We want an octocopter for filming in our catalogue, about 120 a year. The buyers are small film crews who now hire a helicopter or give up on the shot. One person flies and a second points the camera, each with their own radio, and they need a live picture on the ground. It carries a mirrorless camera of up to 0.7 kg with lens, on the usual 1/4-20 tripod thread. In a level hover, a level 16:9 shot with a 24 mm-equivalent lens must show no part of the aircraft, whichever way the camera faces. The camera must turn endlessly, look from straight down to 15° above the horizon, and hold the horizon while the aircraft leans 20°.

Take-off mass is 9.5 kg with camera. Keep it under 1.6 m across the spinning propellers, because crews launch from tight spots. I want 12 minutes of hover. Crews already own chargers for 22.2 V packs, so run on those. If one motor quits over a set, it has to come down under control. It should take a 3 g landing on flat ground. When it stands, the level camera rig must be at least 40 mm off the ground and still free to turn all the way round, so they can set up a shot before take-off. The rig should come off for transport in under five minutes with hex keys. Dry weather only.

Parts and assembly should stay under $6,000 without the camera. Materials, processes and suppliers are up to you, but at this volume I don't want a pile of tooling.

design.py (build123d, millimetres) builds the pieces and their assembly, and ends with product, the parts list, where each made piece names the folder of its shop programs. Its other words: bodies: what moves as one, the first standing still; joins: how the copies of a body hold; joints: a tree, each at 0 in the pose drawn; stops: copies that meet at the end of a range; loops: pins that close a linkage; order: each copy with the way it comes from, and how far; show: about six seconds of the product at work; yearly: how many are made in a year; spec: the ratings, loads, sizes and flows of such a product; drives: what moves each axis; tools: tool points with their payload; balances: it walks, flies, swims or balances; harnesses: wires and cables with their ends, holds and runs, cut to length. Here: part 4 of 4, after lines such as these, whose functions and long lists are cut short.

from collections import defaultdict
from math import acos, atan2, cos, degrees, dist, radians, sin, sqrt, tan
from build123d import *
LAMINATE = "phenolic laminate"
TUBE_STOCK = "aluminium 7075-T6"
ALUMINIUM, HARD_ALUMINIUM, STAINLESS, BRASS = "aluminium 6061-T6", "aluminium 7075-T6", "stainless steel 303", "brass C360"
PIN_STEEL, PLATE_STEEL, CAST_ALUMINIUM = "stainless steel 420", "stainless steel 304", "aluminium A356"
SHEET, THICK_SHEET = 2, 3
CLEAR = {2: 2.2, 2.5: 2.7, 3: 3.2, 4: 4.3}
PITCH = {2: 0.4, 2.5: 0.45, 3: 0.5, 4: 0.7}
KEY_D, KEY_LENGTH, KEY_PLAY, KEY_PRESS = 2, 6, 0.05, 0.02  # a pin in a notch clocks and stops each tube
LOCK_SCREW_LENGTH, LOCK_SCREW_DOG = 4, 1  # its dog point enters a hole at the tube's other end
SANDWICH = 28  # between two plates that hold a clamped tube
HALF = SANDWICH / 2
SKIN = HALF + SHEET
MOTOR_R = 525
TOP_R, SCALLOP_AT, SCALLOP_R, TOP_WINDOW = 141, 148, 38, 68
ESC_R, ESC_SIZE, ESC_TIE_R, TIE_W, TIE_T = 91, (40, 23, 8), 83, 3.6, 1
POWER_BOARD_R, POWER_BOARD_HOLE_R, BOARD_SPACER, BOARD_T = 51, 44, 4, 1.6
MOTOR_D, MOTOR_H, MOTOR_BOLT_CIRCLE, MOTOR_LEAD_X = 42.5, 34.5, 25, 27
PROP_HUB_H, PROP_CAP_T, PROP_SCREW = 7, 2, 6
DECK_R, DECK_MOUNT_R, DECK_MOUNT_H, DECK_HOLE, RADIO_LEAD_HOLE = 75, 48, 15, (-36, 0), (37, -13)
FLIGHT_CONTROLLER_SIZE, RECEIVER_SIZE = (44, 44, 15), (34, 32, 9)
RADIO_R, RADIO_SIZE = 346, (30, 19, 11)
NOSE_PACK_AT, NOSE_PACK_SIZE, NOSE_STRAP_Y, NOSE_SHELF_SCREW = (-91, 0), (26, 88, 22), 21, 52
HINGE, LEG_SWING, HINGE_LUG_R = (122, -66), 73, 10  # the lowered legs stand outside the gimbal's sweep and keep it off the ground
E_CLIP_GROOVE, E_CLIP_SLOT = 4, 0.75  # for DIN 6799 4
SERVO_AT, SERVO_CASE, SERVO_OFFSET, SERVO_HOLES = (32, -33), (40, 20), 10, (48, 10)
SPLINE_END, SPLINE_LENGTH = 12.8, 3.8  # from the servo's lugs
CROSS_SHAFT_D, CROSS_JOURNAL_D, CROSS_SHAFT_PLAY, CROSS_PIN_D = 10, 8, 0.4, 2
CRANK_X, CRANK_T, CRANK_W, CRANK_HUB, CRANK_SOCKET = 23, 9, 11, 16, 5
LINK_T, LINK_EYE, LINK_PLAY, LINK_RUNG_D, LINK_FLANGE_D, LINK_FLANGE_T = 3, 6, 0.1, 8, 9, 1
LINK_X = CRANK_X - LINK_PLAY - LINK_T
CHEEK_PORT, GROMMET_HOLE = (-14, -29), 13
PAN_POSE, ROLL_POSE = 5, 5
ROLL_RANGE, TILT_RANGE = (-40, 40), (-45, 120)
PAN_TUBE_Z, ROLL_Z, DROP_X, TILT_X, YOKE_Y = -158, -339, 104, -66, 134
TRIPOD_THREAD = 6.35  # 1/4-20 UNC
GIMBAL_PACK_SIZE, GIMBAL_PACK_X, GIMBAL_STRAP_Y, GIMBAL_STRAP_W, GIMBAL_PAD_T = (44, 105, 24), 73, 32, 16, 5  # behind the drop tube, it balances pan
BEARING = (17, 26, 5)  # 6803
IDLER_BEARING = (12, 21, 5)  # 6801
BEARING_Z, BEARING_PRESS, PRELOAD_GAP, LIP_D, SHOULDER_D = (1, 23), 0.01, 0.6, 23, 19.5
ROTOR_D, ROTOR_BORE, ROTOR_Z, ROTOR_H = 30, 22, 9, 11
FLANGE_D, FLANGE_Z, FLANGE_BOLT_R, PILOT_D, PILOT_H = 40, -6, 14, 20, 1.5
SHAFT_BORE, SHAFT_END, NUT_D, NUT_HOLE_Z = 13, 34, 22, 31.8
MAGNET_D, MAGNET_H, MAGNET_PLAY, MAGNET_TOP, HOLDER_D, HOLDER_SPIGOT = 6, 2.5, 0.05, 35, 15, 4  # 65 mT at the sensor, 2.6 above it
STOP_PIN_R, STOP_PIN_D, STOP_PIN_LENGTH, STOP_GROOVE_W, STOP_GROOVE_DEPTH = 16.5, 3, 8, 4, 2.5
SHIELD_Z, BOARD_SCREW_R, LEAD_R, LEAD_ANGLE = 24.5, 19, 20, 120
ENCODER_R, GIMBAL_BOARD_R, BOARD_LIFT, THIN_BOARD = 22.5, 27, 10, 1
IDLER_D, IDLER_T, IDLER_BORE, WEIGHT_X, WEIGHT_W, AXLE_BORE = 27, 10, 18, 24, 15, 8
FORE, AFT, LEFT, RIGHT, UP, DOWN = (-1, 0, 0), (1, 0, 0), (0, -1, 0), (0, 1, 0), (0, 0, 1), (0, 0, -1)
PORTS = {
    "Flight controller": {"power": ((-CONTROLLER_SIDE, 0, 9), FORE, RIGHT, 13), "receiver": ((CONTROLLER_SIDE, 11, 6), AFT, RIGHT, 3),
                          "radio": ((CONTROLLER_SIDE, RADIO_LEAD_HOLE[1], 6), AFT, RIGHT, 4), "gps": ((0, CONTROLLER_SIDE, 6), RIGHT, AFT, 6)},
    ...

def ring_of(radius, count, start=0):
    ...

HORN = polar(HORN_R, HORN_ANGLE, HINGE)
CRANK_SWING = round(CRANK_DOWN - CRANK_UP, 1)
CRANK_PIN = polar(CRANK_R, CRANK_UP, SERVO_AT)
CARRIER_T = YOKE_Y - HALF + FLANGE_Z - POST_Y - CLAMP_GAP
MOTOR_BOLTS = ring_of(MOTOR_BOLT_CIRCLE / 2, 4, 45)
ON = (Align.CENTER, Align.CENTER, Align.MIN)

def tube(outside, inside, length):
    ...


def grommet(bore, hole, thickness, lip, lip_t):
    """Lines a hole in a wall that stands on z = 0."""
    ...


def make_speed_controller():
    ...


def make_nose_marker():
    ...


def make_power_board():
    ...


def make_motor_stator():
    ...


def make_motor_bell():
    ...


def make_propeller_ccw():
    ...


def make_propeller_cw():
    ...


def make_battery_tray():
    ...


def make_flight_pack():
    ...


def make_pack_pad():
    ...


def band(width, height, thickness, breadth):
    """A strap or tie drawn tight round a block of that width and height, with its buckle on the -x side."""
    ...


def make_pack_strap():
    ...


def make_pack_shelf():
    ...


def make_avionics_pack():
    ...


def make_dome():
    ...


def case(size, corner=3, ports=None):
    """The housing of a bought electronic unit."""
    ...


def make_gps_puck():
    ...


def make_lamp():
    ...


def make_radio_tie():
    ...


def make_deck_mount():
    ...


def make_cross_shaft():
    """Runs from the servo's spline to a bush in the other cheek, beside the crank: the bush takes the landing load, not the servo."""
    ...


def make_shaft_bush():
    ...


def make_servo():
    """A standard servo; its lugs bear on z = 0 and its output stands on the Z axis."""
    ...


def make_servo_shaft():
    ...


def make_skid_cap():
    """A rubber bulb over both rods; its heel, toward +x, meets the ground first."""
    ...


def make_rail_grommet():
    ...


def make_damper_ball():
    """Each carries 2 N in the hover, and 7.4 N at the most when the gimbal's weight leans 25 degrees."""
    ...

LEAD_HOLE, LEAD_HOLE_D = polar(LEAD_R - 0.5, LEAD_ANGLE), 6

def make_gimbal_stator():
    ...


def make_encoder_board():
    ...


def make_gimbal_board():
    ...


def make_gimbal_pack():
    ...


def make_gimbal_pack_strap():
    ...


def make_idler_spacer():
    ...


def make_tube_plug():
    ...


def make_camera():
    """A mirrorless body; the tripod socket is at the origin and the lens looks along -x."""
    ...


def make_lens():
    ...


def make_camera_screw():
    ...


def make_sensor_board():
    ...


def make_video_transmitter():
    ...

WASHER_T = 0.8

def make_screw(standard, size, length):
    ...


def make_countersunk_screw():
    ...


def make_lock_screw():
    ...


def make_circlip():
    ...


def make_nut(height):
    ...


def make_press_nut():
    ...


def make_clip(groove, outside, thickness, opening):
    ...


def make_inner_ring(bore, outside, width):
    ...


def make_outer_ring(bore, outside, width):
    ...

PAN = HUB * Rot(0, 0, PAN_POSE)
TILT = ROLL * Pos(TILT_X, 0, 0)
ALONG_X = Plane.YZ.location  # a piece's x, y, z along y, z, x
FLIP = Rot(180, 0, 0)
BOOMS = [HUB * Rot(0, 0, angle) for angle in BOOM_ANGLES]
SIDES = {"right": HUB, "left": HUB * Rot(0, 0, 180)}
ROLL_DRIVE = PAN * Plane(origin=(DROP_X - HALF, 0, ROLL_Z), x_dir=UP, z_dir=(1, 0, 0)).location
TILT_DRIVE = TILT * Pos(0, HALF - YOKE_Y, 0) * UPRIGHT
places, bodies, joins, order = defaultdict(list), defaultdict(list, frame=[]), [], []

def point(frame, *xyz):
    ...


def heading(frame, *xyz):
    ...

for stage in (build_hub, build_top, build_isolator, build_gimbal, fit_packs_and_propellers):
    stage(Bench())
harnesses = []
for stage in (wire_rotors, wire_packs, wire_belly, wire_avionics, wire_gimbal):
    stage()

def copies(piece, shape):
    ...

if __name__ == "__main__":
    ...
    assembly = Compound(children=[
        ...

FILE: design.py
        *copies("Skid cap", make_skid_cap()),  # Skid cap

        *copies("Nose marker", make_nose_marker()),  # Nose marker
        *copies("Dome", make_dome()),  # Dome
        *copies("Battery tray", make_battery_tray()),  # Battery tray
        *copies("Power board", make_power_board()),  # Power board
        *copies("Encoder board", make_encoder_board()),  # Encoder board
        *copies("Gimbal board", make_gimbal_board()),  # Gimbal board
        *copies("Sensor board", make_sensor_board()),  # Sensor board
        *copies("Motor stator", make_motor_stator()),  # Motor stator
        *copies("Motor bell", make_motor_bell()),  # Motor bell
        *copies("Propeller CCW", make_propeller_ccw()),  # Propeller CCW
        *copies("Propeller CW", make_propeller_cw()),  # Propeller CW
        *copies("Flight pack", make_flight_pack()),  # Flight pack
        *copies("Pack strap", make_pack_strap()),  # Pack strap
        *copies("GPS puck", make_gps_puck()),  # GPS puck
        *copies("Lamp", make_lamp()),  # Lamp
        *copies("Radio tie", make_radio_tie()),  # Radio tie
        *copies("Deck mount", make_deck_mount()),  # Deck mount
        *copies("Servo", make_servo()),  # Servo
        *copies("Servo shaft", make_servo_shaft()),  # Servo shaft
        *copies("Rail grommet", make_rail_grommet()),  # Rail grommet
        *copies("Damper ball", make_damper_ball()),  # Damper ball
        *copies("Gimbal stator", make_gimbal_stator()),  # Gimbal stator
        *copies("Camera", make_camera()),  # Camera
        *copies("Lens", make_lens()),  # Lens
        *copies("Camera screw", make_camera_screw()),  # Camera screw
        *copies("Video transmitter", make_video_transmitter()),  # Video transmitter
        *copies("Speed controller", make_speed_controller()),  # Speed controller
        *copies("Flight controller", case(FLIGHT_CONTROLLER_SIZE, 3, PORTS["Flight controller"])),  # Flight controller
        *copies("Receiver", case(RECEIVER_SIZE, 2, PORTS["Receiver"])),  # Receiver
        *copies("Telemetry radio", case(RADIO_SIZE, 2, PORTS["Telemetry radio"])),  # Telemetry radio
        *copies("Gimbal pack", make_gimbal_pack()),  # Gimbal pack
        *copies("Avionics pack", make_avionics_pack()),  # Avionics pack
        *copies("Controller tie", band(ESC_SIZE[1], ESC_SIZE[2] + SHEET, TIE_T, TIE_W)),  # Controller tie
        *copies("Gimbal pack strap", make_gimbal_pack_strap()),  # Gimbal pack strap
        *copies("Avionics pack strap", band(NOSE_PACK_SIZE[0], NOSE_PACK_SIZE[2] + SHEET, TIE_T, 8)),  # Avionics pack strap
        *copies("Shelf pad", Box(GIMBAL_PACK_SIZE[0], GIMBAL_STRAP_W, GIMBAL_PAD_T, align=ON)),  # Shelf pad
        *copies("Pack shelf", make_pack_shelf()),  # Pack shelf
        *copies("Pack pad", make_pack_pad()),  # Pack pad
        *copies("Tube plug", make_tube_plug()),  # Tube plug
        *copies("Cross shaft", make_cross_shaft()),  # Cross shaft
        *copies("Shaft bush", make_shaft_bush()),  # Shaft bush
        *copies("Spring pin", tube(CROSS_PIN_D, CROSS_PIN_D - 0.8, CRANK_HUB)),  # Spring pin
        *copies("Idler spacer", make_idler_spacer()),  # Idler spacer
        *copies("Wave washer", tube(BEARING[1] - 0.3, LIP_D - 1, PRELOAD_GAP)),  # Wave washer
        *copies("Cable grommet", grommet(10, GROMMET_HOLE, SHEET, 1, 1)),  # Cable grommet
        *copies("Cheek grommet", grommet(10, GROMMET_HOLE, THICK_SHEET, 1, 1)),  # Cheek grommet
        *copies("Window grommet", grommet(TOP_WINDOW - 2, TOP_WINDOW, SHEET, 1, 1)),  # Window grommet
        *copies("Lead grommet", grommet(5, LEAD_HOLE_D, SANDWICH - SHIELD_Z, 0.4, 0.5)),  # Lead grommet
        *copies("Carrier liner", grommet(6.4, AXLE_BORE, CARRIER_T - PILOT_H - 0.5, 0.4, 0.4)),  # Carrier liner
        *copies("Gimbal rotor", tube(ROTOR_D, ROTOR_BORE, ROTOR_H)),  # Gimbal rotor
        *copies("Encoder magnet", Cylinder(MAGNET_D / 2, MAGNET_H, align=ON)),  # Encoder magnet
        *copies("Bearing inner ring", make_inner_ring(*BEARING)),  # Bearing inner ring
        *copies("Bearing outer ring", make_outer_ring(*BEARING)),  # Bearing outer ring
        *copies("Idler inner ring", make_inner_ring(*IDLER_BEARING)),  # Idler inner ring
        *copies("Idler outer ring", make_outer_ring(*IDLER_BEARING)),  # Idler outer ring
        *copies("Board spacer", tube(7, CLEAR[3], BOARD_SPACER)),  # Board spacer
        *copies("Long spacer", tube(4, CLEAR[2], BOARD_LIFT)),  # Long spacer
        *copies("Stop pin", Cylinder(STOP_PIN_D / 2, STOP_PIN_LENGTH, align=ON)),  # Stop pin
        *copies("Bayonet pin", Cylinder(STOP_PIN_D / 2, STOP_PIN_LENGTH, align=ON)),  # Bayonet pin
        *copies("Key pin", Cylinder(KEY_D / 2, KEY_LENGTH, align=ON)),  # Key pin
        *copies("Lock screw", make_lock_screw()),  # Lock screw
        *copies("E-clip", make_clip(E_CLIP_GROOVE, 9, 0.7, 3.3)),  # E-clip
        *copies("Circlip", make_circlip()),  # Circlip
        *copies("Washer M4", tube(9, CLEAR[4], WASHER_T)),  # Washer M4
        *copies("Locknut M3", make_nut(4)),  # Locknut M3
        *copies("Nut M3", make_nut(2.4)),  # Nut M3
        *copies("Press nut M3", make_press_nut()),  # Press nut M3
        *copies("Tapping screw", make_screw("TAPPING", 2.2, 6.5)),  # Tapping screw
        *copies("Countersunk screw", make_countersunk_screw()),  # Countersunk screw
        *copies("Button screw M2.5x12", make_screw("ISO7380", 2.5, 12)),  # Button screw M2.5x12
        *copies("Button screw M2.5x8", make_screw("ISO7380", 2.5, 8)),  # Button screw M2.5x8
        *copies("Button screw M3x10", make_screw("ISO7380", 3, 10)),  # Button screw M3x10
        *copies("Button screw M3x12", make_screw("ISO7380", 3, 12)),  # Button screw M3x12
        *copies("Button screw M3x14", make_screw("ISO7380", 3, 14)),  # Button screw M3x14
        *copies("Button screw M3x6", make_screw("ISO7380", 3, 6)),  # Button screw M3x6
        *copies("Button screw M3x8", make_screw("ISO7380", 3, 8)),  # Button screw M3x8
        *copies("Cap screw M2x16", make_screw("ISO4762", 2, 16)),  # Cap screw M2x16
        *copies("Cap screw M3x10", make_screw("ISO4762", 3, 10)),  # Cap screw M3x10
        *copies("Cap screw M3x12", make_screw("ISO4762", 3, 12)),  # Cap screw M3x12
        *copies("Cap screw M3x16", make_screw("ISO4762", 3, 16)),  # Cap screw M3x16
        *copies("Cap screw M3x20", make_screw("ISO4762", 3, 20)),  # Cap screw M3x20
        *copies("Cap screw M3x22", make_screw("ISO4762", 3, 22)),  # Cap screw M3x22
        *copies("Cap screw M3x25", make_screw("ISO4762", 3, 25)),  # Cap screw M3x25
        *copies("Cap screw M3x18", make_screw("ISO4762", 3, 18)),  # Cap screw M3x18
        *copies("Cap screw M3x35", make_screw("ISO4762", 3, 35)),  # Cap screw M3x35
        *copies("Cap screw M3x40", make_screw("ISO4762", 3, 40)),  # Cap screw M3x40
        *copies("Cap screw M4x20", make_screw("ISO4762", 4, 20)),  # Cap screw M4x20
        *copies("Cap screw M4x14", make_screw("ISO4762", 4, 14)),  # Cap screw M4x14
        *copies("Cap screw M4x8", make_screw("ISO4762", 4, 8)),  # Cap screw M4x8
    ])

CARBON, GLOSS_CARBON = "#1e1d1f plastic", "#8e8a8e plastic"
BLACK, BRONZE = "black anodised", "#5a4632"
MADE = [
    (LAMINATE, CARBON, ["Lower hub plate", "Upper hub plate", "Boom bracket", "Motor plate", "Arch", "Crown plate", "Deck", "Cheek", "Leg web",
     "Isolator base", "Isolator top", "Drive plate", "Pack plate", "Sensor lid", "Pack shelf"]),
    (LAMINATE, GLOSS_CARBON, ["Leg rail", "Rail bar"]),
    ("carbon fibre", CARBON, ["Boom"]),
    (TUBE_STOCK, BLACK, ["Skid rod", "Arm tube", "Drop tube", "Yoke tube", "Cage post"]),
    (ALUMINIUM, BLACK, ["Boom clamp", "Boom socket", "Motor clamp", "Propeller cap", "Arch foot", "Crown post", "Cheek block", "Hinge barrel", "Rail hanger", "Payload rail",
     "Rail saddle", "Mount column", "Mount plug", "Drive housing", "End shield", "Tube clamp", "Roll beam", "Bottom bar", "Top bar", "Post cap",
     "Cage carrier", "Plate clamp", "Camera plate", "Shoe rail"]),
    (CAST_ALUMINIUM, "#242224 paint", ["Tee half"]),
    (ALUMINIUM, BRONZE, ["Rung"]),
    (HARD_ALUMINIUM, "aluminium", ["Cross shaft", "Crank", "Link rung", "Crank stop", "Drive shaft", "Rotor sleeve", "Shaft nut", "Magnet holder"]),
    (STAINLESS, "stainless steel", ["Idler axle", "Link"]),
    (PIN_STEEL, "stainless steel", ["Hinge pin"]),
    (PLATE_STEEL, "#2a282a paint", ["Idler plate", "Bar loop"]),
    (BRASS, "#2a282a paint", ["Idler housing", "Idler spacer"]),
    (BRASS, "brass", ["Link bush", "Hinge bush", "Shaft bush"]),
    ("acetal (POM)", "black plastic", ["Link spacer"]),
    ("PA6-GF30", "#242224 plastic", ["Motor cup"]),
    ("PA12", "#242224 plastic", ["Skid collar", "Drive cap", "Cap lid", "Roll cover", "Sensor case"]),
    ("rubber EPDM", "black rubber", ["Skid cap"]),
    ("PET", "#e0c020 plastic", ["Nose marker"]),
    ("PC", "#302c30 plastic", ["Dome"]),
    ("aluminium 5052-H32", BLACK, ["Battery tray"]),
    ("FR4", "green", ["Power board", "Encoder board", "Gimbal board", "Sensor board"]),
]
MOTOR = "brushless outrunner motor 3515, 400 rpm/V, 22.2 V 30 A"
SERVO = "standard metal-geared servo 6 V 2 A, 300:1, 180 degrees, 3 N m"
FRAMELESS = "frameless torque motor 50 x 10, 12 V 1 A, 0.35 N m"
CAMERA_KIT = "mirrorless camera with 12 mm lens and its own cell"


def female(size, points, start, end):
    return [{"male": False, "d": size, "pitch": PITCH[size], "from": [*p, start], "to": [*p, end]} for p in points]


def unit(name, finish, grams, **more):
    return {"bought": name, "finish": finish, "grams": grams, **more}


BOUGHT = {
    "Motor stator": unit(MOTOR, BLACK, 115, threads=female(3, MOTOR_BOLTS, 0, 6)),
    "Motor bell": unit(MOTOR, BLACK, 68, threads=female(3, ring_of(PROP_SCREW, 2, 90), MOTOR_H, MOTOR_H - 6)),
    "Propeller CCW": unit("carbon propeller 15 x 5.5 inch, anticlockwise", CARBON, 22),
    "Propeller CW": unit("carbon propeller 15 x 5.5 inch, clockwise", CARBON, 22),
    "Speed controller": unit("brushless speed controller 6S 40 A, opto", "#202030 plastic", 26),
    "Flight pack": unit("lithium polymer battery 6S 22.2 V 8 Ah with balance and protection circuit", "#b39a68 plastic", 950),
    "Avionics pack": unit("lithium polymer battery 6S 22.2 V 0.65 Ah with balance and protection circuit", "#d8d2b4 plastic", 108),
    "Gimbal pack": unit("lithium polymer battery 6S 22.2 V 1.5 Ah with protection circuit", "#3a3436 plastic", 225),
    "Flight controller": unit("flight controller 5 V with gyroscopes, accelerometers and barometer", "#55585c plastic", 38),
    "Receiver": unit("2.4 GHz S.Bus radio receiver 5 V", "#3a383a plastic", 12),
    "GPS puck": unit("satellite receiver with compass 5 V", "#2c2c2e plastic", 27),
    "Telemetry radio": unit("telemetry radio module 5 V", "#6a5e54 plastic", 10),
    "Video transmitter": unit("5.8 GHz video transmitter 12 V 3 W with whip aerial", "#3a383a plastic", 22),
    "Lamp": unit("LED lamp module 6 V 1 W, self-adhesive", "#e4eaee plastic", 5),
    "Servo": unit(SERVO, "#202022 plastic", 60),
    "Servo shaft": unit(SERVO, "steel", 5, threads=female(3, [(0, 0)], SPLINE_END, SPLINE_END - 7)),
    "Gimbal stator": unit(FRAMELESS, "copper", 70),
    "Gimbal rotor": unit(FRAMELESS, "steel", 25),
    "Encoder magnet": unit("disc magnet NdFeB N35 6 x 2.5, magnetised across", "nickel", 0.5),
    "Camera": unit(CAMERA_KIT, "#1c1c1e plastic", 420,
                   threads=[{"male": False, "d": TRIPOD_THREAD, "pitch": 1.27, "from": [0, 0, 0], "to": [0, 0, 7]}]),
    "Lens": unit(CAMERA_KIT, "#cfc8b8 metal", 130),
    "Camera screw": unit("camera screw 1/4-20 x 11", "stainless steel", 5, material="stainless steel 304",
                         threads=[{"male": True, "d": TRIPOD_THREAD, "pitch": 1.27, "from": [0, 0, 0], "to": [0, 0, -11]}]),
    "Pack strap": unit("hook-and-loop battery strap 20 x 300", "black fabric", 7, material="fabric"),
    "Avionics pack strap": unit("hook-and-loop strap 8 x 150", "black fabric", 1, material="fabric"),
    "Gimbal pack strap": unit("hook-and-loop strap 16 x 200", "black fabric", 3, material="fabric"),
    "Shelf pad": unit("self-adhesive foam pad 44 x 16 x 5", "black rubber", 0.6, material="foam"),
    "Lock screw": unit("dog-point set screw ISO 4028 M3 x 4", "blackened steel", 0.15, material="bolt steel 23MnB4",
                       threads=[{"male": True, "d": 3, "pitch": PITCH[3], "from": [0, 0, 0], "to": [0, 0, LOCK_SCREW_DOG - LOCK_SCREW_LENGTH]}]),
    "Pack pad": unit("self-adhesive non-slip battery pad 80 x 75 x 1", "black rubber", 4, material="silicone"),
    "Tube plug": unit("end plug for tube 22 x 1", "black plastic", 1, material="LDPE"),
    "Spring pin": unit("spring pin ISO 8752 2 x 16", "blackened steel", 0.3, material="spring steel"),
    "Wave washer": unit("wave spring washer for 26 mm bearings, 1.6 free", "steel", 0.2, material="spring steel"),
    "Cable grommet": unit("rubber grommet 10 x 13 x 2", "black rubber", 0.4, material="rubber"),
    "Cheek grommet": unit("rubber grommet 10 x 13 x 3", "black rubber", 0.5, material="rubber"),
    "Window grommet": unit("rubber edge grommet for a 68 mm hole", "black rubber", 1.5, material="rubber"),
    "Lead grommet": unit("rubber grommet 5 x 6 x 3.5", "black rubber", 0.1, material="rubber"),
    "Carrier liner": unit("rubber sleeve grommet 6.4 x 8 x 16", "black rubber", 0.4, material="rubber"),
    "Controller tie": unit("cable tie 3.6 x 100", "black plastic", 0.4, material="PA6", flexible=True),
    "Radio tie": unit("cable tie 3.6 x 140", "black plastic", 0.5, material="PA6", flexible=True),
    "Deck mount": unit("rubber vibration mount 8 x 15, M3 female", "black rubber", 2, material="rubber",
                       threads=female(3, [(0, 0)], 0, 5) + female(3, [(0, 0)], DECK_MOUNT_H, DECK_MOUNT_H - 5)),
    "Rail grommet": unit("rubber grommet 10 x 14 x 6", "black rubber", 1, material="rubber"),
    "Damper ball": unit("silicone gimbal damper ball 20 x 16, 800 g", "black rubber", 4, material="silicone"),
    "Board spacer": unit("nylon spacer 7 x 3.2 x 4", "white plastic", 0.2, material="PA6"),
    "Long spacer": unit("nylon spacer 4 x 2.2 x 10", "white plastic", 0.1, material="PA6"),
    **{name: {"bought": standard} for name, standard in (
        ("Bearing inner ring", "BEARING 6803"), ("Bearing outer ring", "BEARING 6803"), ("Idler inner ring", "BEARING 6801"),
        ("Idler outer ring", "BEARING 6801"), ("Stop pin", "ISO2338 3x8"), ("Bayonet pin", "ISO2338 3x8"), ("Key pin", "ISO2338 2x6"),
        ("E-clip", "DIN6799 4"), ("Washer M4", "ISO7089 M4"), ("Countersunk screw", "ISO10642 M3x10"),
        ("Nut M3", "ISO4032 M3"), ("Locknut M3", "ISO10511 M3"), ("Tapping screw", "TAPPING 2.2x6.5"))},
    "Press nut M3": {"bought": "CLINCH M3"},  # the knurled broaching kind for laminates, in the same hole
    "Circlip": unit("circlip DIN 471 12 x 1", "blackened steel", 0.5, material="spring steel", flexible=True),
    **{name: {"bought": name.replace("Button screw", "ISO7380"), "finish": "stainless steel" if "M2.5" in name else "blackened steel"}
       for name in places if name.startswith("Button screw")},
    **{name: {"bought": name.replace("Cap screw", "ISO4762"), "finish": "stainless steel"} for name in places if name.startswith("Cap screw")},
}
PLANNED_THREADS = {name: {"threads": [{"male": male, "d": BEARING[0], "pitch": 1, "from": [0, 0, SHAFT_END], "to": [0, 0, SANDWICH + relief]}]}
                   for name, male, relief in (("Drive shaft", True, 0), ("Shaft nut", False, 1.5))}
ROTORS = range(1, 9)


def rotors_at(turns):
    return {f"rotor {n}": 360 * turns * (1 if n % 2 else -1) for n in ROTORS}


def hinge(name, on, moves, frame, **more):
    return {"name": name, "type": "hinge", "on": on, "moves": moves, "at": point(frame, 0, 0, 0), "axis": heading(frame, *UP), **more}


product = {
    "name": "Cinematography octocopter",
    "yearly": 120,
    "pieces": {**{name: {"folder": name.lower().replace(" ", "_"), "material": material, "finish": finish, **PLANNED_THREADS.get(name, {})}
                  for material, finish, names in MADE for name in names}, **BOUGHT},
    "bodies": dict(bodies),
    "joins": joins,
    "joints": [
        *[hinge(f"rotor {n}", "frame", f"rotor {n}", boom * Pos(MOTOR_R, 0, SKIN + MOTOR_H / 2)) for n, boom in zip(ROTORS, BOOMS)],
        *[joint for name, side in SIDES.items() for joint in (
            hinge(f"{name} retract", "frame", f"{name} crank", side * ALONG_X * Pos(*SERVO_AT, CRANK_X), range=[0, CRANK_SWING], lifted=True),
            hinge(f"{name} link", f"{name} crank", f"{name} link", side * ALONG_X * Pos(*CRANK_PIN, LINK_X + LINK_T / 2)),
            hinge(f"{name} leg", "frame", f"{name} leg", side * ALONG_X * Pos(*HINGE) * FLIP, range=[0, LEG_SWING + 1]))],
        hinge("pan", "frame", "pan", PAN * Pos(0, 0, PAN_TUBE_Z)),
        hinge("roll", "pan", "roll", ROLL_DRIVE * Pos(0, 0, HALF), range=[end - ROLL_POSE for end in ROLL_RANGE]),
        hinge("tilt", "roll", "tilt", TILT_DRIVE * Pos(0, 0, HALF), range=list(TILT_RANGE)),
    ],
    "loops": [{"between": [f"{name} link", f"{name} leg"], "at": point(side * ALONG_X, *HORN, LINK_X + LINK_T / 2), "axis": heading(side, 1, 0, 0)}
              for name, side in SIDES.items()],
    "stops": [{"joint": f"{name} retract", "at": CRANK_SWING, "between": [f"Crank-{n}", f"Crank stop-{3 - n}"]} for n, name in enumerate(SIDES, 1)],
    "drives": [
        *[{"joint": f"rotor {n}", "by": [f"Motor stator-{n}", f"Motor bell-{n}"], "rated": 0.45, "peak": 0.7, "speed": 42000} for n in ROTORS],
        *[{"joint": f"{name} retract", "by": [f"Servo-{n}", f"Servo shaft-{n}"], "rated": 1.5, "peak": 3, "speed": 60} for n, name in enumerate(SIDES, 1)],
        {"joint": "pan", "by": ["Gimbal rotor-1", "Gimbal stator-1"], "rated": 0.3, "peak": 0.35, "speed": 150},
        {"joint": "roll", "by": ["Gimbal stator-2", "Gimbal rotor-2"], "rated": 0.3, "peak": 0.35, "speed": 60},
        {"joint": "tilt", "by": ["Gimbal stator-3", "Gimbal rotor-3"], "rated": 0.3, "peak": 0.35, "speed": 90},
    ],
    "tools": [{"on": "Camera plate-1", "at": point(TILT, 0, 0, 0), "payload_kg": 0.7}],
    "balances": True,
    "harnesses": harnesses,
    "order": order,
    "show": [
        {"move": {**rotors_at(6), "pan": 70, "tilt": 65, "roll": -25}, "seconds": 1.5},
        {"move": {**rotors_at(14), "pan": -110, "tilt": 20, "roll": 20}, "seconds": 2},
        {"move": {**rotors_at(20), "pan": -PAN_POSE, "tilt": 0, "roll": -ROLL_POSE}, "seconds": 1.5},
        {"move": {**rotors_at(32), "right retract": CRANK_SWING, "left retract": CRANK_SWING}, "seconds": 3},
    ],
    "spec": {"grams": 9500, "volts": 22.2},
}
